We have a spraying contractor who treats rice and vegetables for small farms and wants a folding multirotor drone with a 16 L tank. They'll fly it themselves and pay for every repair, so a broken arm or motor has to be changed in their own workshop with hand tools. Plan on 100 a year. It should cost us no more than about 6,000 euros to build, not counting the packs, so be careful with tooling that 100 a year can't pay back.

It takes off from farm tracks 3 m wide with 16 kg of liquid, lays a strip about 4 m wide, and empties the tank in one flight. I need 12 minutes in the air on one charge, starting full. They already own chargers and six-cell packs (22.2 V, 22 Ah, 210 x 90 x 65 mm, 2.6 kg each), so it runs on two of those at 44.4 V, and the crew must be able to swap them by hand in the field. Folded, it goes into a van bay 1.0 m wide, 0.7 m long and 1.0 m high. Two people lift it in, so keep it under 28 kg with packs and an empty tank.

It will be soaked in pesticide, covered in dust and washed down every day. Folding, unfolding and draining the tank must work without tools. Someone standing next to it has to be able to cut the power without opening anything. And pilots do land badly: a 2 g landing with a full tank, even on the ends of the landing gear, shouldn't bend it.

---

**What 16 litres does to the weight**

I expect about 24 kg with packs and an empty tank. With 16 kg of liquid and 2 kg for growth I size everything for 42 kg, or 412 N. Gusts and steering need about twice that in thrust. The worst landing is 2 g on the front or rear ends of the skids, 412 N on each end.

**Six rotors on a 3 m track**

Four rotors would be cheaper, but each would need 206 N, and one stopped motor would drop the machine and its load. With six, the opposite rotor can be throttled back too, and the remaining four still give 560 N against 412 N. Yaw control is then poor, but there is lift for a landing. For an owner who pays for crashes, six wins.

Each rotor has bought 30 x 10.5 inch folding blades, good for about 140 N at 4,000 rpm, 840 N in all. The motors stand on a 1,654 mm circle, 827 mm apart, which leaves 65 mm between the discs and 2,416 mm over the tips.

A loaded hover takes 69 N and about 2.5 N m per rotor (5 N m x 69/140). The direct-drive motor is rated at 3.2 N m, with 6 at peak, so no reducer is needed. Two 6901 bearings carry the rotor, and thrust seats the lower one against its shoulder.

The ideal induced power is 3.2 kW; at two thirds efficiency that is 4.9 kW, or 110 A. Holding that for 12 minutes would drain the packs completely. But four nozzles at 0.6 L/min empty the tank in under 7 minutes, and the current then falls to about half. The whole flight uses about 14 of the 22 Ah.

**Arms that hang instead of wrapping round**

Arms that fold sideways would overlap: each is 566 mm long from pin to rotor, and neighbouring hinges are only 261 mm apart. Folded down through 88 degrees, each arm has its own place. This sets the height of the pins at 692 mm, where the motor mounts hang 82 mm above the floor.

The rotors sit under the arms, so that the folded blades lie inside them, out of harm's way. In flight the blades' mid-plane is 39 mm below the tube. I estimate that 16 mm remains in a hard flare, which needs a test.

**A hinge that thrust closes**

Full thrust puts 80 N m on each hinge. A latch that carried it would be heavy. Instead, thrust presses a pad on the arm block against the bracket's wall, about 25 mm above the pin. That gives 3.2 kN, which the 8 mm stainless pin shares between two cheeks: 43 MPa in shear where its ends are tapped.

The over-centre latch only holds the arm up. Its link stretches by 0.45 mm at about 800 N/mm, for roughly 350 N, or 14 N m at 40 mm. The arm and rotor weigh about 1.6 kg, 7.8 N m at 0.5 m. A 2 g landing therefore opens the pad by less than 0.1 mm for a moment. A spring plunger drops into the raised block as a second lock.

The arm is a 30 x 27 mm carbon tube with a 90 mm liner at its root. Its highest stress is at the liner's end: 140 N x 470 mm over 912 mm³, or 72 MPa.

**A shallow box for the frame**

Two 3 mm plates stand 34 mm apart, with six milled brackets and six rails round the edge. Each hinge moment becomes 2.2 kN in each plate (80 N m / 37 mm), which dowels carry. Carbon plate would be stiffer, but phenolic laminate is cheaper, insulates under a live power board and can be routed. The lower plate is closed against spray; the upper one has two hatches, covered by the pack trays.

**Tank on the legs, legs on skids**

Hung from the frame, the tank would load the thin plates. I clamp it to the four legs instead, and two aluminium beams over the legs spread their load out towards the rails at the frame's edge.

The legs are 22 x 19 mm carbon. The skids are aluminium tube with a 4 mm wall. In the worst landing a skid sees 412 N x 194 mm / 874 mm³, or 91 MPa, at its welds, where the softened alloy yields at about 110. The nearer leg takes some 880 N and bends to about 210 MPa at the cross tube.

**Booms that fold twice**

Rigid booms would not fit the van. Each boom has a root hinge and a knee, both locked by spring plungers with knobs, and opens to 1,251 mm from the centre. The nozzles stand 540 and 1,141 mm out. The spacing is uneven, but a 110 degree fan 2 m up is 5.7 m wide, so the fans overlap.

A side arm's folded blade would brush a lowered boom. The crew therefore opens the knees, raises the arms, and only then lowers the booms.

**Processes for 100 a year**

Injection or blow moulds would not pay back. The tank is rotationally moulded in HDPE, with a neck turned from thick tube and spin welded in. The canopy is vacuum formed in ASA. Brackets, blocks and clamps are milled from 6061 bar with open pockets and cutter-sized corners; flat parts are routed or laser cut. Tubes, blades, stators, controllers, pump and nozzles are bought.

**Leads and hoses**

The packs are in series through a main switch, which a latching stop button in the rear rail, the radio's kill line or the receiver of a hand-held stop opens. Each arm's leads run over the fold pin, where they bend with the arm through 88 degrees, and end in plugs that pass the grommets. Slack hose loops cross the boom knees and lances.

**Building and mending it**

Brackets, rails and beams go on the lower plate, then the power board and the upper plate. Landing gear, tank and pump follow, then the finished arms, the booms, the avionics and the canopy. To change an arm, one lifts a pack tray, unplugs the arm's leads, takes off the hinge roof and draws the pin. A speed controller comes away with its lid, but its leads have to be unplugged at the board and drawn out through the tube.

**Check against the brief**

- Payload and thrust: 840 N against 412 N. To be tested, since 4,000 rpm needs well-charged packs. The tank's volume is to be measured on the first moulding.
- 12 minutes and one tank per flight: to be tested. It takes about 14 Ah on paper if spraying starts at once; with the tank kept full, the packs would be flat by then.
- 44.4 V from the given packs: met. They are strapped under a canopy held by three knobs.
- 3 m track: met, 2,502 mm over the booms.
- 4 m strip: to be tested in the downwash.
- Van bay: met, about 0.9 m wide over the hose loops, 0.6 m long and 0.89 m high.
- 28 kg: estimated at 23.7 kg; leads and hoses may bring it near 26. To be weighed.
- Tool-free folding and draining: folding is met, by latches and knobs. Draining, by the cock of the strainer in the sump, is to be tested. The strainer also unscrews by hand, but with liquid in the tank that pours pesticide over the hand. The crew therefore shuts the cock, pulls its hose off the pump and opens the cock again over a flat tub. The hose is some 180 mm long and starts 194 mm above the floor, so its end can hang inside the tub; whether that works without spilling is still to be tried.
- Power cut from outside: met, by the button while the rotors stand still. Once they turn, it is out of safe reach behind them, so whoever stands by carries a hand-held radio stop. Its receiver under the canopy has its own line to the main switch and acts only on a stop command, so the crew tries it before every take-off. That a lost signal doesn't cut the power in flight has to be tested.
- Workshop repair: met by bolted and plugged arms, and by motors that come off with four screws under the lid, though a broken tube takes its glued block with it.
- Spray, dust and washing: not met yet. The blackened steel screws and the bare aluminium parts, such as brackets, rails and clamps, would corrode, so these screws must become stainless and these parts be anodised. The motors are open and rely on varnish, which has to be tested.
- 2 g landing: to be tested. The skids have little in hand and yield at about 2.4 g. The legs' 210 MPa has yet to be compared with the bending strength of the bought tube.
- 6,000 euros: not costed, which has to be done before release. The phenolic plates, moulded tank, formed canopy and bought tubes serve it.

One more weak spot: an arm dropped while folding overruns its buffer by an estimated 7 degrees. On the front and rear arms the blades then touch the tank and must be inspected. A missed crack could throw a blade at someone, so these arms need dampers that let them down gently onto their buffers. That need is still missed. To be worked out is a damper that holds back the 7.8 N m of a level arm, lets the arm rise freely and finds room at the hinge; that the blades then stay clear of the tank has to be tested.

The model below still lacks the arm dampers and the full protection against corrosion, and that holds up release.

design.py (build123d, millimetres) builds the pieces and their assembly, and ends with product, the parts list, where each made piece names the folder of its shop programs. Its other words: bodies: what moves as one, the first standing still; joins: how the copies of a body hold; joints: a tree, each at 0 in the pose drawn; stops: copies that meet at the end of a range; cables: drawn only; order: each copy with the way it comes from, and how far; show: about six seconds of the product at work; bends: pressed aside as the other moves; carries: the load of its use; yearly: how many are made in a year; spec: the ratings, loads, sizes and flows of such a product; drives: what moves each axis; tools: tool points with their payload; balances: it walks, flies, swims or balances. Part 1 of 4:

FILE: design.py
"""Folding crop-spraying hexacopter, 16 L, as it stands folded for transport."""

import math
from collections import namedtuple
from functools import cache

from build123d import *


# ---- Centre frame
ARMS = 6
PIVOT_R, PIVOT_Z = 261, 692  # the fold pins
PLATE_T, FRAME_H = 3, 34
DECK_Z = PIVOT_Z - 3  # top of the lower plate
ROOF_Z = DECK_Z + FRAME_H  # underside of the upper plate
TOP_Z = ROOF_Z + PLATE_T
PLATE_APOTHEM, UPPER_APOTHEM = 234, 238
RAIL_APOTHEM, RAIL_T, RAIL_L = 227, 6, 196
RAIL_SCREWS = [(s * 92, z) for s in (-1, 1) for z in (-9, 9)]
TRUSS_PITCH, TRUSS_WEB, TRUSS_DEPTH, TRUSS_H = 58, 4, 4.5, 26
POST_AT, POST_D, POST_SPIGOT, POST_PILOT_D, POST_NOSE = (72, -214), 12, 6.4, 10, 5.5  # three canopy screws
BEAM_L, BEAM_T, BEAM_WINDOW_H, BEAM_SCREWS_X = 390, 8, 22, (45, 155, 187)
BEAM_WINDOWS = [(-37, 37), (53, 96), (104, 147), (163, 179)]

# ---- Arm hinge: about the fold pin, x along the raised arm
FOLD = 88
ARM_D, ARM_BORE, ARM_AXIS_Z = 30, 27, 13
LINER_BORE, LINER_L = 23, 90
BLOCK_W, BLOCK_HEEL, BLOCK_END, BLOCK_TOP, SOCKET_FLOOR = 35, 6.5, 33, 30.5, 5.5
BLOCK_PAD_Z = (22, 28)  # where the raised block bears on the bracket's wall
WIRE_WAY_Z, WIRE_WAY_D, BLOCK_WAY_D = 17, 18, 21.5
CHEEK_IN, CHEEK_OUT, CHEEK_END, CHEEK_BOTTOM, WALL_FACE, WALL_T = 18, 23, 28, -7.5, -7, 6
WING_T, WING_END, WING_WEB = 8, 85, 14.5
FRAME_SCREW = (-17, 18.5)
FRAME_DOWEL_D, FRAME_DOWEL_ALONG = 5, 99
STOP_FLANGE, STOP_FLANGE_T, STOP_W, STOP_RIB = (-36, -12, 34), 6, 28, 9
BUFFER_FACE, BUFFER_Z, BUFFER_T = -14.5, (-36.5, -23.5), 12
PLATE_RELIEF = 0.5  # the lower plate's corners clear the block over the buffer's stroke
ROOF_BACK = -5
ROOF_SCREWS = [(x, s * 20.5) for x in (3, 24) for s in (-1, 1)]
ROOF_DOWELS, ROOF_DOWEL_D, ROOF_DOWEL_L = [(13.5, s * 20.5) for s in (-1, 1)], 2.5, 8
PIVOT_D, PIVOT_CAP_D, PIVOT_CAP_T, PIVOT_CAP_FLOOR = 8, 13, 3.5, 1.5
BLOCK_EAR, BLOCK_CLAMP = 13.5, (29.5, -10.7)
TUBE_PINS, TUBE_PIN_HOLE = [(11, s * 7) for s in (-1, 1)], 4.1
SLIT = 1.5
LINK_PIN, KEEPER_PIN, LATCH_PIN_D = (12, 39.5), (37, 38), 3
LINK_L, LINK_W, LINK_BOW, LINK_DROOP, LINK_SWING, PAST_CENTRE = 35, 8, (7.8, 11), -20.5, 90, 3
LEVER_L, LEVER_W, LEVER_WEB, LEVER_SWING, LATCH_OPEN = 26, 14, 5.8, 55, 75
FORK, LATCH_BITE = LINK_W + 0.4, 0.6  # the bite takes up 0.15 of play and stretches the link's bow by 0.45, to 350 N
SAFETY_AT, SAFETY_BOSS_D, SAFETY_THREAD = (22.5, 13), 9, 6
DOWEL_PRESS = 0.01  # light, for the thin eyes: an m6 pin adds 0.002 to 0.012, and each is set with retaining compound

# ---- Drive: about the point where the rotor's axis meets the tube's, z up in flight
ARM_L = 566
MOTOR_D, MOUNT_BOTTOM, MOUNT_TOP, MOUNT_FLOOR, MOUNT_WALL = 88, -10, 18, 3, 2.5
NECK_ROOT, NECK_END, NECK_D, NECK_HALF, NECK_EAR, NECK_GAP = -46, -76, 36, 24, 7, 0.5
NECK_SCREWS = [(x, s * 20.5) for x in (-54, -68) for s in (-1, 1)]
NECK_MIDDLE, NECK_SCALLOP, CAP_CROWN = (NECK_ROOT + NECK_END) / 2, (26, 5.3), (9, -20)
FLUTE_D, FLUTE_DEPTH, FLUTE_STEP, MOUNT_FLUTES, MOUNT_FLUTE_L = 3.4, 0.8, 10, 23, 5
LID_RIB = (-34, -31, 21, 1.5)
LID_T, LID_SCREW_R, LAMP_R, LAMP_STEP, LAMP_D = 3, 38.5, 36.5, 15, 6
POST_OD, POST_END, POST_PILOT, POST_SCREW_R = 42, -34, 28, 17
BEARING_ID, BEARING_OD, BEARING_W = 12, 24, 6  # 6901
STATOR_D, STATOR_H, STATOR_SLOTS, POLES, AIR_GAP = 81, 20, 36, 42, 0.4
RING_ID, RING_TOP, RING_END, BELL_FACE, BELL_BOSS = 85, -11, -38, -42, -35.5
PHASE_WAYS, PHASE_SLEEVE, PHASE_PIN = [(x, 28) for x in (-8, 0, 8)], 6, (4, 8)  # sealed round the sleeves with silicone
ESC_R, ESC_HALF, ESC_H = 33, 26, 16
SHAFT_HEAD = (15, 2.5)
HUB_T, HUB_HALF, HUB_SCREW_R, BLADE_BOLT, STRAP_T = 8, 14, 15.5, 32, 3
PROP_R, PROP_PITCH, BLADE_CAMBER = 381, 267, 0.06  # 30 x 10.5 inch: 140 N and 5 N m at 4,000 rpm
ROOT_R, ROOT_T, ROOT_L, BUSH_D, SHIM_T, WAVE_GAP = 13, 6.5, 18, 8, 0.5, 0.6
HUB_GAP = SHIM_T + ROOT_T + WAVE_GAP
# span from the bolt, leading edge, trailing edge, thickness, thickness at the edges, share of the helix angle
BLADE_ROWS = [(ROOT_L, ROOT_R, -ROOT_R, ROOT_T, ROOT_T, 0), (40, 14, -13.5, 6.4, 3.4, 0.3), (70, 16.5, -20, 6.3, 1.2, 0.8), (105, 18, -27, 6, 0.8, 1), (160, 17.5, -27, 5.2, 0.8, 1),
              (230, 16, -24.5, 4, 0.8, 1), (300, 14, -21, 2.8, 0.8, 1), (335, 10, -19, 2.1, 0.8, 1), (PROP_R - BLADE_BOLT, 0, -18, 1.5, 0.8, 1)]
BLADE_STATIONS = [ROOT_L + (PROP_R - BLADE_BOLT - ROOT_L) * k / 28 for k in range(29)]
ROTOR_POSE = (0, 0, 0, 0, -6.5, 0)

# ---- Canopy: height over the upper plate, apothem, radius to the cut corners
CANOPY_ROWS = [(0, 231, 251), (114, 221, 241), (159, 194, 215)]
CANOPY_RIM, CANOPY_T, CANOPY_ROUND = (240, 260), 1.6, 8
CANOPY_BLOCK, CANOPY_SOCKET = (24, 17, 9), 6
CANOPY_SEAL, SEAL_T, CANOPY_LIFT = ((236.5, 255.5), (230.5, 250.5)), 2, 1.4

# ---- Landing gear
SKID_X, SKID_L, SKID_D, SKID_BORE, PLUG_FACE = 360, 592, 22, 14, 2
LEG_Y, LEG_SPLAY, LEG_D, LEG_BORE = 91, 20, 22, 19
FOOT_COLLAR, FOOT_SPIGOT = 13, 35
LEG_REACH = (DECK_Z - PLATE_T - SKID_D / 2) / math.cos(math.radians(LEG_SPLAY))  # along the leg, from the skid's axis to the frame
HOLDER_FLOOR, HOLDER_FLANGE, HOLDER_L, HOLDER_CLAMP = -8, -12, 48, (19.3, -36)
HOLDER_SCREWS = [(x, y) for x in (-11, 11) for y in (-16, 16)]
COLLAR_D = 28
SLEEVE, TAPE_T, TAPE_TURN = (70, 275), 0.4, 15
CROSS_Z, CROSS_D, CROSS_BORE, CROSS_L = 318, 20, 18, 438
CLAMP_DEPTH, CLAMP_SPAN, CLAMP_SCREW, CLAMP_T, LEG_CLAMP_T = 28, 36, 14.5, 6, 16
CLAMPS_X = (193, 215, 274, 294)
OUTRIGGER_X, OUTRIGGER_H, CARBON_T, HORN_T = (188, 299), 38, 2, 5
TIE_MOUNTS_X, COUPLER_X, COUPLER_L = (204, 284), 303, 28

# ---- Tank: rows of the core that the rounded skin is laid over (height, half width, front, rear, front corner, rear corner)
TANK_ROUND, TANK_WALL, TANK_PARTING = 10, 3, 446
TANK_BODY = [(350, 144, 64, 174, 8, 54), (372, 159, -110, 192, 22, 60), (TANK_PARTING, 163.4, -183, 196, 66, 64), (466, 156.1, -146, 190, 32, 62)]
TANK_BELLY = [(240, 140, 14, 60, 6, 6), (336, 150, 5, 65, 6, 6), (384, 155, -16, 140, 6, 6)]
TANK_FRONT = [(451, 152, -138, -30, 40, 4), (470, 144, -106, -46, 20, 4)]
TANK_REAR = [(451, 152, 54, 184, 4, 58), (474, 144, 68, 176, 4, 52)]
TANK_RIDGE = [(448, 94, -181, -20, 12, 18), (468, 72, -154, -33, 8, 16), (475, 62, -70, -40, 6, 14)]
TANK_RIBS, TANK_RIB = (-88, -30, 30, 88), [(455, 20, -62, 86, 3, 3), (469, 8, -56, 80, 2, 2)]
FILLER_Y, FILLER_BOSS, FILLER_FLARE, FILLER_SHOULDER, FILLER_TOP, NECK_THREAD, NECK_PITCH, NECK_BORE, FILLER_MOUTH = -144, 92, 18, 483, 502, 84, 4, 68, 75
OUTLET_AT, OUTLET_D, DRAIN_BORE, DRAIN_THREAD, DRAIN_L, ELBOW_DROP = (-50, 37), 25, 21, (33.2, 2.3), 15, 36  # G1
TANK_BOSS_D, TANK_BOSS_FLANGE = 12, (16, 1.97)  # 2 thick, less what melts in the weld
CAP_D, CAP_H, CAP_TOP, CAP_FLUTES, GASKET_T, GASKET_SQUEEZE = 99, 23, 3.5, 12, 2, 0.3
BREATHER_D = 6
TANK_CLAMP_Z, TANK_CLAMP_L, TANK_CLAMP_RING, TANK_STANDOFF, TANK_FOOT_T, TANK_SCREW_Y, TANK_CLAMP_SCREW = 468, 36, 8, 24, 4, 19.5, 18.5

# ---- Pump tray: about the front cross tube
HANGER_X, HANGER_T, TRAY_DROP, TRAY_Y = 65, 6, 24, (-10, 80)
TRAY_SCREWS_Y, HANGER_CLAMP = (22, 68), -14.5
PUMP_Y, PUMP_FEET, PUMP_PORTS, PUMP_ENDS = 42, [(x, y) for x in (-38, 38) for y in (-32, 32)], ((17, 19, 12), (-4, 36, 8)), (-62, 61)
METER_AT, METER_DROP, METER_TEE, METER_SCREWS = (0, 30), 14, 30, [(x, -10) for x in (-8, 8)]

# ---- Spray booms
BOOM_X, BOOM_Z, BOOM_D, BOOM_BORE, KNEE_OFFSET, KNEE_Z, BOOM_TIP_Z = 358, 350, 20, 18, 18, 674, 105
BOND = 0.1  # play of a bonded seat
SOCKET_D, ROOT_SOCKET, ROOT_DISC, ROOT_DISC_T, ROOT_LOCK_R, ROOT_STOP = 26, (14, 44), 27, 6, 21.5, (17, -15.5)
KNEE_BAR, KNEE_W, KNEE_SPIGOT, KNEE_LOCK, KNUCKLE_R, KNUCKLE_W = 8, 10, 20, 41, 4, 8
PLUNGER_THREAD, PLUNGER_PIN, PLUNGER_REACH, PLUNGER_LIFT = 5, 4, 4.5, 5
LANCE_Z, LANCE_L, LANCE_D = (532, 215), 62, 10
LANCE_PAD, LANCE_HEAD, LANCE_EYE_T, LANCE_SOCKET, LANCE_CLAMP_SCREW = 19, 13, 7, (11, 32), -14.5
CLIP_Z, CLIP_W, CLIP_T, CLIP_MOUTH = 432, 22, 1.6, 18
HOSE_D, HOSE_OFFSET, HOSE_CLIP_W = 10, 27, 10
FEED_CLIPS_Z, FEED_TURN, RETURN_CLIP_Z, TEE_Z, TEE_REACH = (410, 556), -112, 570, 571, 31
TIP_CLIPS = {-1: (305, -55), 1: (408, 0)}  # height and turn, left and right

# ---- Electrics
BOARD_HALF, BOARD_T, BOARD_LIFT, BOARD_SCREW = (78, 65), 2, 6, (57, 21)
BOARD_PORTS = {"battery": (0, 22), "controller": (0, 49), "video": (-14, 40), "pump": (70, -21), "flowmeter": (70, 21), "camera": (-70, -21)}
DRIVE_PORTS = [(1, 0), (1, 1), (-1, 1), (-1, 0), (-1, -1), (1, -1)]  # each arm's edge of the board, and its row
DRIVE_ROW, SOCKET_X, SIGNAL_X, POLE_PITCH, BATTERY_PITCH, HEADER_H = 42, 71, 57, 12, 24, 7
DRIVE_SOCKET, DRIVE_PLUG, BULLET = (14, 10, 10, 1), (8, 22), (5.5, 11)
MAIN_LEAD_D, ARM_LEAD_D, BEAM_WAY_X = 9, 5, 125  # 4 and 10 AWG
BOARD_Z = DECK_Z + BOARD_LIFT
BATTERY, BATTERY_X, STRAPS_Y, STRAP_W, WEBBING_T = (90, 210, 65), 100, (-55, 55), 20, 1.5
HATCH, PACK_TRAY = (96, 166, 6), (122, 220, 4)
PAD_T, CONTROLLER_Y, RADIO_Y, MAST_Y, MAST_H, MAST_THREAD = 3, 97, 147, 185, 80, 11
ISOLATOR, MODULE, CONTROLLER, RADIO = (18, 70, 36, 3), (72, 56, 22, 3), (45, 62, 20, 4), (44, 30, 14, 3)
STOP_RECEIVER, STOP_RECEIVER_AT = (40, 30, 20, 3), (56, 178)  # of the hand-held stop
ISOLATOR_AT, ISOLATOR_SCREWS, ISOLATOR_POLES = (28, -135), (10, 26), (9, 27)  # minus below and plus above in both plugs
MODULE_Y, MODULE_POLE_Z, MODULE_SCREWS = -34, 16, [(s * 30, t * 22) for s in (-1, 1) for t in (-1, 1)]
BUTTON_THREAD, BUTTON_L, BUTTON_STROKE = 16, 28, 3
CABLE_WAY, CABLE_WAY_Y = (44, 50, 6), 30
ANTENNA_X, ANTENNA_WAY_X, GROMMET_AT, GROMMET_D = 218, 180, (100, -125), 14
CAMERA_AT, LENS_DIP = 84, 40
ANTENNA_D, TIE_W, TIE_TAIL, ANTENNA_TIES = 10, 3.6, 27, ((611, 12), (600, -62))  # height and turn, on the right antenna

PITCH = {2.5: 0.45, 3: 0.5, 4: 0.7, 5: 0.8, 6: 1, 8: 0.75}  # M8 is the plungers' fine thread
CLEAR = {2.5: 2.9, 3: 3.4, 4: 4.5, 5: 5.5, 6: 6.6}
UP, DOWN, PX, NX, PY, NY = (0, 0, 1), (0, 0, -1), (1, 0, 0), (-1, 0, 0), (0, 1, 0), (0, -1, 0)
BASE, HANG = (Align.CENTER, Align.CENTER, Align.MIN), (Align.CENTER, Align.CENTER, Align.MAX)
SIDES = (-1, 1)

# A hole: where it starts, its way, size and depth; kind is drill, tap, ream or bore; lead is the chamfer of its mouth.
Drilling = namedtuple("Drilling", "at along d depth kind through lead", defaults=("drill", True, 0))


def sin(a):
    return math.sin(math.radians(a))


def cos(a):
    return math.cos(math.radians(a))


def polar(r, a):
    return r * cos(a), r * sin(a)


def turned(p, a):
    return p[0] * cos(a) - p[1] * sin(a), p[0] * sin(a) + p[1] * cos(a)


def outline(points, plane=Plane.XY):
    """A face through corners (u, v) or (u, v, radius)."""
    corners = [Vector(p[0], p[1]) for p in points]
    ends = []
    for k, (p, c) in enumerate(zip(points, corners)):
        a, b = (corners[k - 1] - c).normalized(), (corners[(k + 1) % len(corners)] - c).normalized()
        r, half = p[2] if len(p) > 2 else 0, math.acos(a.dot(b)) / 2
        ends.append((c + a * (r / math.tan(half)), c + (a + b).normalized() * (r / math.sin(half) - r), c + b * (r / math.tan(half))) if r else (c, c, c))
    edges = []
    for (start, middle, end), following in zip(ends, ends[1:] + ends[:1]):
        if (end - start).length > 1e-6:
            edges.append(Edge.make_three_point_arc(start, middle, end))
        if (following[0] - end).length > 1e-6:
            edges.append(Edge.make_line(end, following[0]))
    return plane * Face(Wire(edges))


def both_sides(half):
    """The corners of an outline that is symmetric about its first axis."""
    return half + [(p[0], -p[1], *p[2:]) for p in reversed(half) if p[1]]


def side_view(points, y0, y1, mode=Mode.ADD):
    """Extrudes an outline in x and z from y0 to y1."""
    extrude(outline(points, Plane.XZ.offset(-y0)), y1 - y0, dir=PY, mode=mode)


def plan_view(points, z0, z1, mode=Mode.ADD):
    """Extrudes an outline in x and y from z0 to z1."""
    extrude(outline(points, Plane.XY.offset(z0)), z1 - z0, dir=UP, mode=mode)


def end_view(points, x0, x1, mode=Mode.ADD):
    """Extrudes an outline in y and z from x0 to x1."""
    extrude(outline(points, Plane.YZ.offset(x0)), x1 - x0, dir=PX, mode=mode)


def spun(points, mode=Mode.ADD):
    """Revolves an outline in r and z."""
    revolve(outline(points, Plane.XZ), Axis.Z, mode=mode)


def oblong(u0, u1, v0, v1, r=0):
    return [(u0, v0, r), (u1, v0, r), (u1, v1, r), (u0, v1, r)]


def rod(at, along, d, length, mode=Mode.ADD):
    with Locations(Plane(at, z_dir=along)):
        Cylinder(d / 2, length, align=BASE, mode=mode)


def core_depth(hole):
    """How deep the drill goes under a blind thread."""
    return hole.depth + 2.5 * PITCH[hole.d]


def drill(holes):
    """Cuts the holes from the part that is being built."""
    tools = []
    for h in holes:
        r = h.d / 2
        wall = [(r + h.lead, 0), (r, h.lead)] if h.lead else [(r, 0)]
        core = [(r - PITCH[h.d] / 2, z) for z in (h.depth, core_depth(h))] if h.kind == "tap" and not h.through else []
        shape = [(0, 0), *wall, (r, h.depth), *core, (0, core[-1][1] if core else h.depth)]
        tools.append(Plane(h.at, z_dir=h.along).location * Solid.revolve(outline(shape, Plane.XZ), 360, Axis.Z))
    add(tools, mode=Mode.SUBTRACT)


def clearance(at, along, m, depth):
    return Drilling(at, along, CLEAR[m], depth)


def thread(at, along, m, depth, through=False):
    return Drilling(at, along, m, depth, "tap", through)


def cut_hexagon(apothem, reach, r=0):
    """A hexagon whose corners point along the arms, cut off at reach."""
    half = (apothem - reach * cos(30)) / sin(30)
    return [(*turned((reach, s * half), 60 * k), r) for k in range(ARMS) for s in SIDES]


def on_rail(apothem, along):
    """A point of the rail beside a hinge, in the hinge's plan."""
    x, y = turned((apothem, -along), 30)
    return x - PIVOT_R, y


def leg_x(z):
    return SKID_X - (z - SKID_D / 2) * sin(LEG_SPLAY) / cos(LEG_SPLAY)


def up_leg(z):
    return (z - SKID_D / 2) / cos(LEG_SPLAY)


# ======================================================================== centre frame
FRAME_SCREWS = [turned((PIVOT_R + FRAME_SCREW[0], s * FRAME_SCREW[1]), 60 * k) for k in range(ARMS) for s in SIDES]
FRAME_DOWEL = on_rail(RAIL_APOTHEM - RAIL_T - WING_T / 2, FRAME_DOWEL_ALONG)
FRAME_DOWELS = [turned((PIVOT_R + FRAME_DOWEL[0], s * FRAME_DOWEL[1]), 60 * k) for k in range(ARMS) for s in SIDES]
POSTS = [turned(POST_AT, 120 * k) for k in range(3)]
BEAM_SCREWS = [(sx * x, sy * LEG_Y) for x in BEAM_SCREWS_X for sx in SIDES for sy in SIDES]
PACK_SCREWS = [(x, y) for x, y in BEAM_SCREWS if abs(x) < BEAM_SCREWS_X[-1]]
BOARD_SCREWS = [(sx * BOARD_SCREW[0], sy * BOARD_SCREW[1]) for sx in SIDES for sy in SIDES]
LEG_TOPS = [(sx * leg_x(DECK_Z - PLATE_T), sy * LEG_Y) for sx in SIDES for sy in SIDES]
PLATE_HOLES = [clearance((*p, PLATE_T), DOWN, 4, PLATE_T) for p in FRAME_SCREWS + BEAM_SCREWS] + [Drilling((*p, PLATE_T), DOWN, FRAME_DOWEL_D + 0.05, PLATE_T) for p in FRAME_DOWELS]
LOWER_PLATE_HOLES = (PLATE_HOLES + [clearance((x + u, y + v, PLATE_T), DOWN, 4, PLATE_T) for x, y in LEG_TOPS for u, v in HOLDER_SCREWS]
                     + [clearance((*p, PLATE_T), DOWN, 3, PLATE_T) for p in BOARD_SCREWS] + [clearance((s * ANTENNA_X, 0, PLATE_T), DOWN, 6, PLATE_T) for s in SIDES]
                     + [Drilling((s * GROMMET_AT[0], GROMMET_AT[1], PLATE_T), DOWN, GROMMET_D, PLATE_T) for s in SIDES] + [Drilling((*p, PLATE_T), DOWN, POST_SPIGOT + 0.1, PLATE_T) for p in POSTS])
BRIDGE_SCREWS = [(s * ISOLATOR_AT[0], ISOLATOR_AT[1] + y) for s in SIDES for y in ISOLATOR_SCREWS] + [(x, MODULE_Y + y) for x, y in MODULE_SCREWS]
UPPER_PLATE_HOLES = (PLATE_HOLES + [clearance((0, MAST_Y, PLATE_T), DOWN, 4, PLATE_T)] + [clearance((*p, PLATE_T), DOWN, 3, PLATE_T) for p in BRIDGE_SCREWS]
                     + [Drilling((s * ANTENNA_WAY_X, 0, PLATE_T), DOWN, GROMMET_D, PLATE_T) for s in SIDES] + [Drilling((*p, PLATE_T), DOWN, POST_PILOT_D + 0.1, PLATE_T) for p in POSTS])


@cache
def make_lower_plate():
    """The closed floor of the electrics' bay."""
    with BuildPart() as plate:
        plan_view(cut_hexagon(PLATE_APOTHEM, PIVOT_R + WALL_FACE - PLATE_RELIEF, 2), 0, PLATE_T)
        drill(LOWER_PLATE_HOLES)
    return plate.part


@cache
def make_upper_plate():
    """A bridge for the avionics between two hatches, through which a hand reaches the board's sockets"""
    with BuildPart() as plate:
        plan_view(cut_hexagon(UPPER_APOTHEM, PIVOT_R + ROOF_BACK - 0.2, 2), 0, PLATE_T)
        with BuildSketch():
            with Locations((0, CABLE_WAY_Y)):
                RectangleRounded(*CABLE_WAY)
            with Locations([(s * BATTERY_X, 0) for s in SIDES]):
                RectangleRounded(*HATCH)
        extrude(amount=PLATE_T, mode=Mode.SUBTRACT)
        drill(UPPER_PLATE_HOLES)
    return plate.part


PACK_TRAY_HOLES = [clearance((x - BATTERY_X, y, PLATE_T), DOWN, 4, PLATE_T) for x, y in PACK_SCREWS if x > 0]


@cache
def make_pack_tray():
    """Carries a battery and covers a hatch"""
    with BuildPart() as tray:
        with BuildSketch():
            RectangleRounded(*PACK_TRAY)
            with Locations([(s * (BATTERY[0] / 2 + 2), y) for s in SIDES for y in STRAPS_Y]):
                RectangleRounded(4, STRAP_W + 5, 1.8, mode=Mode.SUBTRACT)
        extrude(amount=PLATE_T)
        drill(PACK_TRAY_HOLES)
    return tray.part


BEAM_HOLES = [thread((s * x, t * FRAME_H / 2, BEAM_T / 2), (0, -t, 0), 4, 11) for x in BEAM_SCREWS_X for s in SIDES for t in SIDES]


@cache
def make_deck_beam():
    """Stands between the plates over two legs, and takes their load out to the rails"""
    with BuildPart() as beam:
        Box(BEAM_L, FRAME_H, BEAM_T, align=BASE)
        with BuildSketch():
            for x0, x1 in BEAM_WINDOWS:
                with Locations(((x0 + x1) / 2, 0)):
                    RectangleRounded(x1 - x0, BEAM_WINDOW_H, 6)
            mirror(about=Plane.YZ)
        extrude(amount=BEAM_T, mode=Mode.SUBTRACT)
        drill(BEAM_HOLES)
    return beam.part


RAIL_HOLES = [clearance((x, y, RAIL_T), DOWN, 3, RAIL_T) for x, y in RAIL_SCREWS]
REAR_RAIL_HOLES = RAIL_HOLES + [Drilling((0, 0, RAIL_T), DOWN, BUTTON_THREAD + 0.25, RAIL_T, "drill", True, 0.4)]


def truss_rail(cells, holes):
    half, high, r = TRUSS_PITCH / 2, TRUSS_H / 2, 2.7
    gap = TRUSS_WEB / 2 * math.hypot(half, TRUSS_H) / TRUSS_H  # half a web, measured along the rail
    slope, post = TRUSS_H / half, half - TRUSS_WEB / 2
    with BuildPart() as rail:
        Box(RAIL_L, FRAME_H, RAIL_T, align=BASE)
        with BuildSketch(Plane.XY.offset(RAIL_T)):
            with Locations([(k * TRUSS_PITCH, 0) for k in cells]):
                add(outline([(gap - half, -high, r), (half - gap, -high, r), (0, high - gap * slope, r)]))
                for s in SIDES:
                    add(outline([(s * gap, high, r), (s * post, high, r), (s * post, high - (post - gap) * slope, r)][::-s]))
        extrude(amount=-TRUSS_DEPTH, mode=Mode.SUBTRACT)
        drill(holes)
    return rail.part


@cache
def make_truss_rail():
    return truss_rail((-1, 0, 1), RAIL_HOLES)


@cache
def make_rear_rail():
    """Its middle is left solid for the stop button"""
    return truss_rail(SIDES, REAR_RAIL_HOLES)


BRACKET_Z = (DECK_Z - PIVOT_Z, ROOF_Z - PIVOT_Z)
WING_FACE = RAIL_APOTHEM - RAIL_T
WING_TIP = on_rail(WING_FACE, WING_END)[1]
BRACKET_HOLES = ([thread((FRAME_SCREW[0], s * FRAME_SCREW[1], z), way, 4, 11) for s in SIDES for z, way in zip(BRACKET_Z, (UP, DOWN))]
                 + [Drilling((FRAME_DOWEL[0], s * FRAME_DOWEL[1], BRACKET_Z[0]), UP, FRAME_DOWEL_D - DOWEL_PRESS, FRAME_H, "ream", True, 0.3) for s in SIDES]
                 + [thread((x, y, BRACKET_Z[1]), DOWN, 2.5, 6.5) for x, y in ROOF_SCREWS]
                 + [Drilling((x, y, BRACKET_Z[1]), DOWN, ROOF_DOWEL_D - DOWEL_PRESS, ROOF_DOWEL_L - PLATE_T + 0.5, "ream", False, 0.3) for x, y in ROOF_DOWELS]
                 + [Drilling((0, CHEEK_OUT, 0), NY, PIVOT_D, 2 * CHEEK_OUT, "ream", True, 0.3), Drilling((WALL_FACE, 0, WIRE_WAY_Z), NX, WIRE_WAY_D, WALL_T, "drill", True, 0.5)]
                 + [thread((on_rail(WING_FACE, along)[0], s * on_rail(WING_FACE, along)[1], sum(BRACKET_Z) / 2 + z), (-cos(30), -s * sin(30), 0), 3, WING_T, True)
                    for s in SIDES for along, z in RAIL_SCREWS if along > 0])


@cache
def make_hinge_bracket():
    def root(apothem, y):
        return (apothem - y * sin(30)) / cos(30) - PIVOT_R, y

    with BuildPart() as bracket:
        plan_view(both_sides([(CHEEK_END, CHEEK_OUT), (*root(WING_FACE, CHEEK_OUT), 5.3), on_rail(WING_FACE, WING_END), on_rail(WING_FACE - WING_T, WING_END),
                              (*root(WING_FACE - WING_T, WING_WEB), 2), (WALL_FACE - WALL_T, WING_WEB, 5.3)]), *BRACKET_Z)
        side_view(oblong(WALL_FACE, CHEEK_END, CHEEK_BOTTOM, BRACKET_Z[0]), -CHEEK_OUT, CHEEK_OUT)
        side_view([(CHEEK_END - 9, CHEEK_BOTTOM), (CHEEK_END, CHEEK_BOTTOM), (CHEEK_END, CHEEK_BOTTOM + 11), (CHEEK_END - 3, CHEEK_BOTTOM + 4)], -CHEEK_OUT, CHEEK_OUT, Mode.SUBTRACT)
        side_view(oblong(WALL_FACE, CHEEK_END, CHEEK_BOTTOM, BRACKET_Z[1]), -CHEEK_IN, CHEEK_IN, Mode.SUBTRACT)
        drill(BRACKET_HOLES)
    return bracket.part


STOP_TOP, STOP_FACE = BRACKET_Z[0] - PLATE_T, BUFFER_FACE - BUFFER_T
STOP_HOLES = [clearance((FRAME_SCREW[0], s * FRAME_SCREW[1], STOP_TOP), DOWN, 4, STOP_FLANGE_T) for s in SIDES]


@cache
def make_fold_stop():
    """Under the lower plate; the hanging arm's clamp lug leans on its buffer, 30 mm below the pin, and its ribbed heel bears under the bracket's wings"""
    (back, front, half), under = STOP_FLANGE, STOP_TOP - STOP_FLANGE_T
    flange = [(back, under - STOP_RIB), (back, STOP_TOP), (front, STOP_TOP), (front, under), (STOP_FACE, under, 5.3)]
    with BuildPart() as stop:
        side_view([*flange, (STOP_FACE, under - STOP_RIB)], -half, half)
        side_view([*flange, (STOP_FACE, BUFFER_Z[0]), (STOP_FACE - 5, BUFFER_Z[0], 2)], -STOP_W / 2, STOP_W / 2)
        drill(STOP_HOLES)
    return stop.part


LUG_OUT, LUG_R, ROOF_TOP, SAFETY_SEAT = 8, 4, TOP_Z - PIVOT_Z, BRACKET_Z[1] + PLUNGER_THREAD
ROOF_HOLES = ([clearance((x, y, ROOF_TOP), DOWN, 2.5, PLATE_T) for x, y in ROOF_SCREWS] + [Drilling((x, y, BRACKET_Z[1]), UP, ROOF_DOWEL_D + 0.03, PLATE_T, "ream", True, 0.3) for x, y in ROOF_DOWELS]
              + [thread((*SAFETY_AT, SAFETY_SEAT), DOWN, SAFETY_THREAD, PLUNGER_THREAD, True), Drilling((LINK_PIN[0], LUG_OUT, LINK_PIN[1]), NY, LATCH_PIN_D - DOWEL_PRESS, 2 * LUG_OUT, "ream", True, 0.3)])


@cache
def make_hinge_roof():
    """Two dowels take the latch's pull into the cheeks; the boss carries the safety pin."""
    x, z = LINK_PIN
    with BuildPart() as roof:
        plan_view(both_sides([(ROOF_BACK, CHEEK_OUT), (CHEEK_END, CHEEK_OUT, 1), (CHEEK_END, 5, 1), (20, 5, 2.7)]), BRACKET_Z[1], ROOF_TOP)
        for s, end in zip(SIDES, (22, 15)):
            plan_view([(0, s * 10, 2), (end, s * 11.5, 1.7), (end, s * 15.5, 1.7), (0, s * 16.5, 2)], BRACKET_Z[1], ROOF_TOP, Mode.SUBTRACT)
            side_view([(x - LUG_R, ROOF_TOP), (x + LUG_R, ROOF_TOP), (x + LUG_R, z + LUG_R, LUG_R), (x - LUG_R, z + LUG_R, LUG_R)], *sorted((s * FORK / 2, s * LUG_OUT)))
        plan_view([(-1.5, -9, 1.7), (6, 0, 3), (-1.5, 9, 1.7)], BRACKET_Z[1], ROOF_TOP, Mode.SUBTRACT)
        rod((*SAFETY_AT, ROOF_TOP), UP, SAFETY_BOSS_D, SAFETY_SEAT - ROOF_TOP)
        drill(ROOF_HOLES)
    return roof.part


BLOCK_HOLES = ([Drilling((BLOCK_END, 0, ARM_AXIS_Z), NX, ARM_D + BOND, BLOCK_END - SOCKET_FLOOR, "bore", False, 0.5), Drilling((WALL_FACE, 0, WIRE_WAY_Z), PX, BLOCK_WAY_D, SOCKET_FLOOR - WALL_FACE, "drill", True, 1.3),
                Drilling((0, BLOCK_W / 2, 0), NY, PIVOT_D, BLOCK_W, "ream", True, 0.3), Drilling((KEEPER_PIN[0], LINK_W / 2, KEEPER_PIN[1]), NY, LATCH_PIN_D - DOWEL_PRESS, LINK_W, "ream", True, 0.3),
                clearance((BLOCK_CLAMP[0], BLOCK_EAR, BLOCK_CLAMP[1]), NY, 4, BLOCK_EAR), thread((BLOCK_CLAMP[0], 0, BLOCK_CLAMP[1]), NY, 4, 13),
                Drilling((*SAFETY_AT, BLOCK_TOP), DOWN, PLUNGER_PIN + 0.3, PLUNGER_LIFT + 0.3, "drill", False, 0.4)]
               + [thread((*p, BLOCK_TOP), DOWN, 4, 7, True) for p in TUBE_PINS])
BLOCK_SLIT = [(10, -BLOCK_HEEL), (36, 8)]  # its floor runs clear of the pin


@cache
def make_arm_block():
    """In flight the pad on its root bears on the bracket's wall, and the safety pin stands in its top; the horn is the latch's keeper."""
    (kx, kz), r, (pad_low, pad_high) = KEEPER_PIN, BLOCK_HEEL, BLOCK_PAD_Z
    lug_end, lug_start = (turned((BUFFER_FACE, z), FOLD) for z in BUFFER_Z)
    with BuildPart() as block:
        side_view([(-r, -r, r), (BLOCK_END, -r), (BLOCK_END, BLOCK_TOP), (WALL_FACE + 2.5, BLOCK_TOP), (WALL_FACE, pad_high), (WALL_FACE, pad_low), (-r, pad_low - 3, 12)], -BLOCK_W / 2, BLOCK_W / 2)
        side_view([(17, 0), (17, -r), (lug_start[0], -r, 3.2), (*lug_start, 1), (*lug_end, 1), (lug_end[0], -8, 2), (BLOCK_END, -3, 3.2), (BLOCK_END, 0)], -BLOCK_W / 2, BLOCK_EAR)
        side_view([(18, BLOCK_TOP), (21.5, BLOCK_TOP, 3.2), (28, kz + 3.5, 3), (kx + 3.5, kz + 3.5, 3.5), (kx + 3.5, kz - 2, 3), (BLOCK_END, BLOCK_TOP + 1, 3.2), (BLOCK_END, 26), (18, 26)], -LINK_W / 2, LINK_W / 2)
        side_view([*BLOCK_SLIT, *((x, -20) for x, _ in BLOCK_SLIT[::-1])], -SLIT / 2, SLIT / 2, Mode.SUBTRACT)
        drill(BLOCK_HOLES)
    return block.part


PIVOT_HALF, PIVOT_PIN_R = CHEEK_OUT + 0.1, (PIVOT_D - 0.04) / 2
PIVOT_PIN = both_sides([(0, PIVOT_HALF), (PIVOT_PIN_R - 0.4, PIVOT_HALF), (PIVOT_PIN_R, PIVOT_HALF - 0.4)])
PIVOT_PIN_HOLES = [thread((0, 0, s * PIVOT_HALF), (0, 0, -s), 4, 8) for s in SIDES]


@cache
def make_pivot_pin():
    """Runs greased through both cheeks and the whole block"""
    with BuildPart() as pin:
        spun(PIVOT_PIN)
        drill(PIVOT_PIN_HOLES)
    return pin.part


PIVOT_CAP = [(2.15, 0), (PIVOT_CAP_D / 2, 0), (PIVOT_CAP_D / 2, PIVOT_CAP_T - 0.6), (PIVOT_CAP_D / 2 - 0.6, PIVOT_CAP_T), (4, PIVOT_CAP_T), (4, PIVOT_CAP_FLOOR), (2.15, PIVOT_CAP_FLOOR)]


@cache
def make_pivot_cap():
    with BuildPart() as cap:
        spun(PIVOT_CAP)
    return cap.part


LINK_SHUT = math.degrees(math.atan2(KEEPER_PIN[1] - LINK_PIN[1], KEEPER_PIN[0] - LINK_PIN[0])) - PAST_CENTRE
LINK_HOLES = [Drilling((x, LINK_W / 2, 0), NY, LATCH_PIN_D + 0.1, LINK_W, "ream", True, 0.3) for x in (0, LINK_L)]


@cache
def make_latch_link():
    """Its bow is the latch's spring, of 800 N/mm. Its heel and tail meet the roof at the ends of its swing; its toe stops the lever past centre."""
    drop, (under, over) = ROOF_TOP - LINK_PIN[1], LINK_BOW
    heel, tail = turned((4.3, drop), -LINK_DROOP), turned((-4.3, drop), -LINK_DROOP - LINK_SWING)
    with BuildPart() as link:
        side_view([tail, (-2.6, -4.2, 4), heel, (3.6, 2, 3.2), (8.8, under, 10), (28.5, under, 5), (31.8, -3.5, 2), (LINK_L + 8, -3.5, 2), (LINK_L + 8, 0), (LINK_L + 3.4, 0, 1.6),
                   (LINK_L + 3.4, 3, 2), (29.4, over, 8), (7, over, 14)], -LINK_W / 2, LINK_W / 2)
        drill(LINK_HOLES)
    return link.part


LEVER_HOLES = [Drilling((0, LEVER_W / 2, 0), NY, LATCH_PIN_D - DOWEL_PRESS, LEVER_W, "ream", True, 0.3)]


@cache
def make_latch_lever():
    """The notches of its fork seat on the keeper pin."""
    x, z = turned((KEEPER_PIN[0] - LINK_PIN[0], KEEPER_PIN[1] - LINK_PIN[1]), -LINK_SHUT)
    x -= LINK_L + LATCH_BITE
    with BuildPart() as lever:
        side_view([(x, -2), (3, -4, 6), (12, 0), (LEVER_L, 0), (LEVER_L, 2.5), (8, 2.5, 12), (0, 4.2, 10), (x, 4.6)], -LEVER_W / 2, LEVER_W / 2)
        plan_view(both_sides([(x - 1, LEVER_W / 2), (LEVER_L, LEVER_W / 2, 4)]), -5, 5, Mode.INTERSECT)
        plan_view(both_sides([(x - 1, FORK / 2), (LEVER_WEB, FORK / 2, 1.6)]), 0, 5, Mode.SUBTRACT)
        plan_view(both_sides([(x - 1, FORK / 2), (LEVER_L, FORK / 2)]), -5, 0, Mode.SUBTRACT)
        rod((x, -LEVER_W / 2, z), PY, LATCH_PIN_D + 0.1, LEVER_W, Mode.SUBTRACT)
        drill(LEVER_HOLES)
    return lever.part


POST_TIP = FRAME_H + PLATE_T + POST_NOSE
CANOPY_POST = [(2.25, -2.5), (POST_SPIGOT / 2, -2.5), (POST_SPIGOT / 2, 0), (POST_D / 2, 0), (POST_D / 2, FRAME_H), (POST_PILOT_D / 2, FRAME_H), (POST_PILOT_D / 2, POST_TIP - 3.5), (3, POST_TIP), (2.25, POST_TIP)]


@cache
def make_canopy_post():
    """Keeps the plates apart round a canopy screw; its tapered nose guides the canopy home"""
    with BuildPart() as post:
        spun(CANOPY_POST)
    return post.part


# ======================================================================== canopy
@cache
def canopy_body(inset):
    """The canopy as a solid, inset from its outside."""
    (z0, a0, r0), (z1, a1, r1), (z2, a2, r2) = CANOPY_ROWS
    lean, bevel = math.atan2(a0 - a1, z1 - z0), math.atan2(a1 - a2, z2 - z1)
    mean, mitre = (lean + bevel) / 2, CANOPY_ROUND / math.cos((bevel - lean) / 2)
    foot, shoulder, crown = CANOPY_ROUND / math.cos(lean), mitre * math.cos(mean), CANOPY_ROUND * math.tan(math.pi / 4 - bevel / 2)
    rows = [(z0, a0 - foot, r0 - foot), (z1 - mitre * math.sin(mean), a1 - shoulder, r1 - shoulder), (z2 - CANOPY_ROUND, a2 - crown, r2 - crown)]
    with BuildPart() as body:
        loft([outline(cut_hexagon(a, r), Plane.XY.offset(z)) for z, a, r in rows], ruled=True)
        offset(amount=CANOPY_ROUND - inset, kind=Kind.ARC)
        split(bisect_by=Plane.XY.offset(-0.5 * bool(inset)), keep=Keep.TOP)
    return body.part


@cache
def make_canopy():
    with BuildPart() as canopy:
        plan_view(cut_hexagon(*CANOPY_RIM, 4), 0, CANOPY_T)
        add(canopy_body(0))
        fillet(canopy.faces().filter_by(Plane.XY).sort_by(Axis.Z)[1].inner_wires()[0].edges(), CANOPY_T)
        add(canopy_body(CANOPY_T), mode=Mode.SUBTRACT)
    return canopy.part


CANOPY_BLOCK_HOLES = [Drilling((0, 0, 0), UP, POST_PILOT_D + 0.5, CANOPY_SOCKET, "bore", False, 1.4), Drilling((0, 0, CANOPY_SOCKET), UP, 5, CANOPY_BLOCK[1] - CANOPY_SOCKET)]  # for a post's nose, and an M4 heat-set insert


@cache
def make_canopy_block():
    """Bonded inside each wall of the canopy, so that it seats on the three posts any way round"""
    (z0, a0, _), (z1, a1, _), (wide, high, inward) = *CANOPY_ROWS[:2], CANOPY_BLOCK
    lean = (a0 - a1) / (z1 - z0)
    wall = a0 - CANOPY_T + POST_AT[1] - BOND + CANOPY_LIFT * lean
    with BuildPart() as block:
        end_view([(inward, 0), (inward, high), (-wall + high * lean, high), (-wall, 0)], -wide / 2, wide / 2)
        drill(CANOPY_BLOCK_HOLES)
    return block.part


# ======================================================================== drive
LID_SCREWS = [polar(LID_SCREW_R, 45 + 90 * k) for k in range(4)]
POST_SCREWS = [polar(POST_SCREW_R, 45 + 90 * k) for k in range(4)]
HUB_SCREWS = [polar(HUB_SCREW_R, a) for a in (55, 125, 235, 305)]
LAMPS = [polar(LAMP_R, k * LAMP_STEP) for k in (-1, 0, 1)]
FLOOR_TOP, MOUNT_WAY_Z = MOUNT_BOTTOM + MOUNT_FLOOR, 3
FLUTE_R = (MOTOR_D + FLUTE_D) / 2 - FLUTE_DEPTH
MOUNT_HOLES = ([thread((*p, MOUNT_TOP), DOWN, 3, 7) for p in LID_SCREWS] + [clearance((*p, MOUNT_BOTTOM), UP, 3, MOUNT_FLOOR) for p in POST_SCREWS]
               + [Drilling((*p, MOUNT_BOTTOM), UP, PHASE_SLEEVE + 0.3, MOUNT_FLOOR, "drill", True, 0.4) for p in PHASE_WAYS] + [Drilling((0, 0, MOUNT_BOTTOM), UP, POST_PILOT + 0.04, MOUNT_FLOOR, "bore", True, 0.4)]
               + [thread((*p, NECK_GAP), UP, 3, NECK_EAR, True) for p in NECK_SCREWS] + [Drilling((NECK_ROOT, 0, MOUNT_WAY_Z), PX, WIRE_WAY_D, 6)])


def neck_half(side, blend):
    """Half of the tube clamp, with an ear on each side."""
    with BuildSketch(Plane.YZ.offset(NECK_END)) as section:
        Circle(NECK_D / 2)
        Rectangle(2 * NECK_HALF, 2 * NECK_EAR)
        fillet([v for v in section.vertices() if abs(abs(v.Y) - NECK_EAR) < 0.01 and abs(v.X) < NECK_D / 2], blend)
        Circle(ARM_D / 2 + 0.02, mode=Mode.SUBTRACT)
        with Locations((0, side * (NECK_GAP + NECK_D / 2))):
            Rectangle(2 * NECK_HALF, NECK_D, mode=Mode.INTERSECT)
    return section.sketch


def scallop_ears():
    """Leaves a boss round each screw of the tube clamp."""
    with Locations([(NECK_MIDDLE, s * NECK_SCALLOP[0]) for s in SIDES]):
        Cylinder(NECK_SCALLOP[1], NECK_D, mode=Mode.SUBTRACT)


def mount_plan():
    """A circle that runs out into the clamp's shoulder."""
    shoulder = Vector(NECK_ROOT, NECK_HALF + 1)
    tangent = math.degrees(math.atan2(shoulder.Y, shoulder.X) - math.acos(MOTOR_D / 2 / shoulder.length))
    with BuildSketch() as plan:
        Circle(MOTOR_D / 2)
        add(outline(both_sides([(shoulder.X, shoulder.Y), polar(MOTOR_D / 2, tangent), (0, 0)])[::-1]))
    return plan.sketch


@cache
def make_motor_mount():
    """The speed controller's housing; the stator post hangs under its floor."""
    with BuildPart() as mount:
        extrude(Pos(0, 0, MOUNT_BOTTOM) * mount_plan(), MOUNT_TOP - MOUNT_BOTTOM, dir=UP)
        extrude(neck_half(1, 5.3), NECK_ROOT - NECK_END, dir=PX)
        with BuildSketch(Plane.XY.offset(FLOOR_TOP)) as room:
            Circle(MOTOR_D / 2 - MOUNT_WALL)
            with Locations(LID_SCREWS):
                Circle(4.5, mode=Mode.SUBTRACT)
            fillet([v for v in room.vertices() if abs(v.Y) > 5 and abs(math.hypot(v.X, v.Y) - MOTOR_D / 2 + MOUNT_WALL) < 0.01], 5.3)
        extrude(amount=MOUNT_TOP - FLOOR_TOP, mode=Mode.SUBTRACT)
        scallop_ears()
        with Locations([(*polar(FLUTE_R, (k - MOUNT_FLUTES // 2) * FLUTE_STEP), MOUNT_BOTTOM) for k in range(MOUNT_FLUTES)]):
            Cylinder(FLUTE_D / 2, MOUNT_FLUTE_L, align=BASE, mode=Mode.SUBTRACT)
        drill(MOUNT_HOLES)
    return mount.part


CAP_HOLES = [clearance((*p, -NECK_GAP), DOWN, 3, NECK_EAR - NECK_GAP) for p in NECK_SCREWS] + [thread((NECK_MIDDLE, 0, CAP_CROWN[1]), UP, 4, -CAP_CROWN[1] - ARM_D / 2 + 0.3, True)]


@cache
def make_mount_cap():
    """The screw in its crown enters a hole of the tube: it clocks the motor and keeps it on"""
    wide, crown = CAP_CROWN
    with BuildPart() as cap:
        extrude(neck_half(-1, 1.7), NECK_ROOT - NECK_END - 0.5, dir=PX)
        tangent = math.degrees(math.atan2(crown, wide / 2) + math.acos(NECK_D / 2 / math.hypot(wide / 2, crown)))
        y, z = polar(NECK_D / 2, tangent)
        end_view([(-wide / 2, crown), (wide / 2, crown), (y, z), (0, -NECK_D / 2 + 1), (-y, z)], NECK_END, NECK_ROOT - 0.5)
        scallop_ears()
        drill(CAP_HOLES)
    return cap.part


LID_HOLES = [clearance((*p, LID_T), DOWN, 3, LID_T) for p in LID_SCREWS] + [Drilling((*p, LID_T), DOWN, LAMP_D + BOND, LID_T) for p in LAMPS]


@cache
def make_mount_lid():
    """The controller's heat sink."""
    with BuildPart() as lid:
        extrude(mount_plan(), LID_T, dir=UP)
        with BuildSketch(Plane.XY.offset(LID_T)):
            for r in (27, 20, 13):
                Circle(r + 2)
                Circle(r - 2, mode=Mode.SUBTRACT)
        extrude(amount=-1.2, mode=Mode.SUBTRACT)
        x0, x1, half, high = LID_RIB
        plan_view(oblong(x0, x1, -half, half, 1), LID_T, LID_T + high)
        drill(LID_HOLES)
    return lid.part


POST_TOP, STATOR_TOP, SEAT_R = MOUNT_BOTTOM + 2, POST_END + STATOR_H, (BEARING_OD - 0.011) / 2
STATOR_POST = [(SEAT_R + 0.4, POST_END), (POST_OD / 2 - 0.5, POST_END), (POST_OD / 2, POST_END + 0.5), (POST_OD / 2, STATOR_TOP), (23.5, STATOR_TOP), (23.5, MOUNT_BOTTOM),
               (POST_PILOT / 2, MOUNT_BOTTOM), (POST_PILOT / 2, POST_TOP - 0.4), (POST_PILOT / 2 - 0.4, POST_TOP), (SEAT_R + 0.4, POST_TOP), (SEAT_R, POST_TOP - 0.4),
               (SEAT_R, POST_TOP - BEARING_W), (SEAT_R - 1.2, POST_TOP - BEARING_W), (SEAT_R - 1.2, POST_END + BEARING_W), (SEAT_R, POST_END + BEARING_W), (SEAT_R, POST_END + 0.4)]
STATOR_POST_HOLES = [thread((*p, MOUNT_BOTTOM), DOWN, 3, 10) for p in POST_SCREWS]


@cache
def make_stator_post():
    """Carries the stator outside and two 6901 bearings inside"""
    with BuildPart() as post:
        spun(STATOR_POST)
        drill(STATOR_POST_HOLES)
    return post.part


BELL_BORE, BELL_WEB = BEARING_ID, BELL_FACE + 3

BELL = [(BELL_BORE / 2 + 0.4, BELL_FACE), (MOTOR_D / 2 - 1.5, BELL_FACE), (MOTOR_D / 2, BELL_FACE + 1.5), (MOTOR_D / 2, RING_END), (RING_ID / 2 - 0.02, RING_END), (RING_ID / 2 - 0.02, RING_END + 2.1),
        (RING_ID / 2 - 0.42, BELL_BOSS), (7.75, BELL_BOSS), (7.75, POST_END), (BELL_BORE / 2, POST_END), (BELL_BORE / 2, BELL_FACE + 0.4)]
BELL_HOLES = [thread((*p, BELL_BOSS), DOWN, 3, BELL_BOSS - BELL_FACE, True) for p in HUB_SCREWS]


@cache
def make_rotor_bell():
    """Its slots fan air through the winding. With ring, magnets and hub on, it is balanced to G2.5 by epoxy putty in the corner of its recess."""
    with BuildPart() as bell:
        spun(BELL)
        spun(oblong(20, RING_ID / 2 - 2, BELL_WEB, BELL_BOSS), Mode.SUBTRACT)
        with BuildSketch(Plane.XY.offset(BELL_FACE)):
            with PolarLocations(31, 12, 15):
                SlotOverall(16, 6.5, rotation=35)
        extrude(amount=BELL_WEB - BELL_FACE, mode=Mode.SUBTRACT)
        with Locations((0, 0, BELL_FACE)), PolarLocations(FLUTE_R, 360 // FLUTE_STEP):
            Cylinder(FLUTE_D / 2, RING_END - BELL_FACE, align=BASE, mode=Mode.SUBTRACT)
        drill(BELL_HOLES)
    return bell.part


FLUX_RING = [(RING_ID / 2 + 0.3, RING_END), (MOTOR_D / 2, RING_END), (MOTOR_D / 2, RING_TOP - 0.3), (MOTOR_D / 2 - 0.3, RING_TOP), (RING_ID / 2 + 0.3, RING_TOP), (RING_ID / 2, RING_TOP - 0.3), (RING_ID / 2, RING_END + 0.3)]


@cache
def make_flux_ring():
    with BuildPart() as ring:
        spun(FLUX_RING)
    return ring.part


SHAFT_END, JOURNAL_R, SHAFT_SEAT_R = POST_TOP + WAVE_GAP, (BEARING_ID - 0.01) / 2, (BELL_BORE + 0.04) / 2
SHAFT = [(0, BELL_FACE - SHAFT_HEAD[1]), (SHAFT_HEAD[0] / 2 - 0.4, BELL_FACE - SHAFT_HEAD[1]), (SHAFT_HEAD[0] / 2, BELL_FACE - SHAFT_HEAD[1] + 0.4), (SHAFT_HEAD[0] / 2, BELL_FACE),
         (SHAFT_SEAT_R, BELL_FACE), (SHAFT_SEAT_R, POST_END - 1), (JOURNAL_R, POST_END - 0.5), (JOURNAL_R, SHAFT_END - 0.5), (JOURNAL_R - 0.5, SHAFT_END), (0, SHAFT_END)]
SHAFT_HOLES = [thread((0, 0, SHAFT_END), DOWN, 5, 10)]


@cache
def make_rotor_shaft():
    """Pressed into the bell, and a sliding fit in both bearings, which a wave washer preloads; its head is the propeller hub's pilot"""
    with BuildPart() as shaft:
        spun(SHAFT)
        drill(SHAFT_HOLES)
    return shaft.part


HUB_BLOCK = BLADE_BOLT - ROOT_R - 0.15
HUB_PLAN = oblong(-HUB_HALF, HUB_HALF, -BLADE_BOLT - ROOT_R, BLADE_BOLT + ROOT_R, ROOT_R)
HUB_HOLES = ([Drilling((0, 0, 0), DOWN, SHAFT_HEAD[0] + 0.05, SHAFT_HEAD[1] + 0.5, "bore", False, 0.4)] + [clearance((*p, 0), DOWN, 3, HUB_T + HUB_GAP) for p in HUB_SCREWS]
             + [thread((0, s * BLADE_BOLT, 0), DOWN, 5, HUB_T, True) for s in SIDES])


@cache
def make_propeller_hub():
    """The folded blades lie against its middle block."""
    with BuildPart() as hub:
        plan_view(HUB_PLAN, -HUB_T, 0)
        plan_view(oblong(-HUB_HALF, HUB_HALF, -HUB_BLOCK, HUB_BLOCK), -HUB_T - HUB_GAP, -HUB_T)
        drill(HUB_HOLES)
    return hub.part


STRAP_HOLES = [clearance((*p, STRAP_T), DOWN, 3, STRAP_T) for p in HUB_SCREWS] + [Drilling((0, s * BLADE_BOLT, STRAP_T), DOWN, 5.3, STRAP_T) for s in SIDES]


@cache
def make_hub_strap():
    with BuildPart() as strap:
        plan_view(HUB_PLAN, 0, STRAP_T)
        drill(STRAP_HOLES)
    return strap.part


BLADE_BUSH = [(2.55, 0), (BUSH_D / 2 - 0.33, 0), (BUSH_D / 2 - 0.03, 0.3), (BUSH_D / 2 - 0.03, HUB_GAP - 0.3), (BUSH_D / 2 - 0.33, HUB_GAP), (2.55, HUB_GAP)]


@cache
def make_blade_bush():
    with BuildPart() as bush:
        spun(BLADE_BUSH)
    return bush.part


def blade_row(x):
    """The row at x, on curves through the rows."""
    k = min(sum(row[0] <= x for row in BLADE_ROWS), len(BLADE_ROWS) - 1)
    before, a, b, after = (BLADE_ROWS[min(max(i, 0), len(BLADE_ROWS) - 1)] for i in range(k - 2, k + 2))
    step = b[0] - a[0]
    t = (x - a[0]) / step

    def rate(p, q, r, i):
        slopes = [(v[i] - u[i]) / (v[0] - u[0]) for u, v in ((p, q), (q, r)) if v[0] > u[0]]
        return 2 * slopes[0] * slopes[-1] / (slopes[0] + slopes[-1]) if slopes[0] * slopes[-1] > 0 else 0

    return [(1 + 2 * t) * (1 - t) ** 2 * a[i] + t * t * (3 - 2 * t) * b[i] + step * t * (1 - t) * ((1 - t) * rate(before, a, b, i) - t * rate(a, b, after, i)) for i in range(1, 6)]


def blade_curves(x, hand):
    """Back and face of the aerofoil at x, each from the leading to the trailing edge."""
    lead, trail, thick, land, share = blade_row(x)
    slope = share * PROP_PITCH / (2 * math.pi * (x + BLADE_BOLT))
    curves = []
    for way in (1, -1):
        points = []
        for k in range(9):
            u = (1 - cos(22.5 * k)) / 2
            y, peak = lead + (trail - lead) * u, u ** (1 - 0.35 * share)
            half = land / 2 + (thick - land) / 2 * (4 * peak * (1 - peak)) ** (0.5 + 0.3 * share)
            points.append(Vector(x, hand * y, y * slope + share * 4 * BLADE_CAMBER * (lead - trail) * u * (1 - u) + way * half))
        curves.append(points)
    return curves


def blade_spline(points):
    return Edge.make_spline(points, parameters=[k / 2 + 2 * (1 - cos(22.5 * k)) for k in range(len(points))])


def blade(hand):
    """Bought in balanced pairs."""
    sections = []
    for x in BLADE_STATIONS:
        back, face = blade_curves(x, hand)
        sections.append(Face(Wire([blade_spline(back), Edge.make_line(back[-1], face[-1]), blade_spline(face[::-1]), Edge.make_line(face[0], back[0])])))
    with BuildPart() as part:
        plan_view([(-ROOT_R, -ROOT_R, ROOT_R), (ROOT_L, -ROOT_R), (ROOT_L, ROOT_R), (-ROOT_R, ROOT_R, ROOT_R)], -ROOT_T / 2, ROOT_T / 2)
        loft(sections)
        Cylinder(BUSH_D / 2, ROOT_T, mode=Mode.SUBTRACT)
    return part.part


@cache
def make_blade_ccw():
    return blade(1)


@cache
def make_blade_cw():
    return blade(-1)


# ======================================================================== landing gear
PLUMB = (-sin(LEG_SPLAY), 0, -cos(LEG_SPLAY))  # straight down, as a leg sees it
HOLDER_EAR = 6
HOLDER_HOLES = ([Drilling((0, 0, -HOLDER_L), UP, LEG_D + 0.05, HOLDER_L + HOLDER_FLOOR, "bore", False, 0.5)]
                + [thread((x * cos(LEG_SPLAY), y, -x * sin(LEG_SPLAY)), PLUMB, 4, (-HOLDER_FLANGE - x * sin(LEG_SPLAY)) / cos(LEG_SPLAY) + 0.8, True) for x, y in HOLDER_SCREWS]
                + [clearance((HOLDER_CLAMP[0], HOLDER_EAR, HOLDER_CLAMP[1]), NY, 4, HOLDER_EAR), thread((HOLDER_CLAMP[0], 0, HOLDER_CLAMP[1]), NY, 4, HOLDER_EAR, True)])


def collar(reach, ear):
    """A ring round a leg, with a clamp ear on its outer side."""
    with BuildSketch() as ring:
        Circle(COLLAR_D / 2)
        add(outline(oblong(0, reach, -ear, ear)))
        fillet([v for v in ring.vertices() if v.X > 5 and abs(math.hypot(v.X, v.Y) - COLLAR_D / 2) < 0.01], 5.3)
    return ring.sketch


@cache
def make_leg_holder():
    """Under the lower plate"""
    slant = sin(LEG_SPLAY) / cos(LEG_SPLAY)
    with BuildPart() as holder:
        side_view([(-21, HOLDER_FLANGE), (24, HOLDER_FLANGE), (24, -24 * slant), (-21, 21 * slant)], -21, 21)
        extrude(Pos(0, 0, -HOLDER_L) * collar(24, HOLDER_EAR), HOLDER_L + HOLDER_FLANGE, dir=UP)
        side_view(oblong(8, 25, -HOLDER_L, 10), -SLIT / 2, SLIT / 2, Mode.SUBTRACT)
        drill(HOLDER_HOLES)
    return holder.part


FOOT_COPE = 6
LEG_FOOT = [(7, FOOT_COPE), (LEG_D / 2, FOOT_COPE), (LEG_D / 2, FOOT_COLLAR), ((LEG_BORE - BOND) / 2, FOOT_COLLAR), ((LEG_BORE - BOND) / 2, FOOT_COLLAR + FOOT_SPIGOT - 1),
            ((LEG_BORE - BOND) / 2 - 1, FOOT_COLLAR + FOOT_SPIGOT), (7, FOOT_COLLAR + FOOT_SPIGOT)]


@cache
def make_leg_foot():
    """Coped to the skid and TIG welded to it; the leg is bonded over its spigot."""
    with BuildPart() as foot:
        spun(LEG_FOOT)
        rod((0, -LEG_D, 0), PY, SKID_D, 2 * LEG_D, Mode.SUBTRACT)
    return foot.part


def tube(d, bore, length):
    with BuildPart() as part:
        spun(oblong(bore / 2, d / 2, 0, length))
    return part.part


@cache
def make_skid():
    return tube(SKID_D, SKID_BORE, SKID_L)


SKID_PLUG = [(0, -10), ((SKID_BORE - BOND) / 2 - 0.8, -10), ((SKID_BORE - BOND) / 2, -9.2), ((SKID_BORE - BOND) / 2, 0), (SKID_D / 2 - 0.2, 0), (SKID_D / 2 - 0.2, PLUG_FACE - 0.6), (SKID_D / 2 - 0.8, PLUG_FACE), (0, PLUG_FACE)]


@cache
def make_skid_plug():
    with BuildPart() as plug:
        spun(SKID_PLUG)
    return plug.part
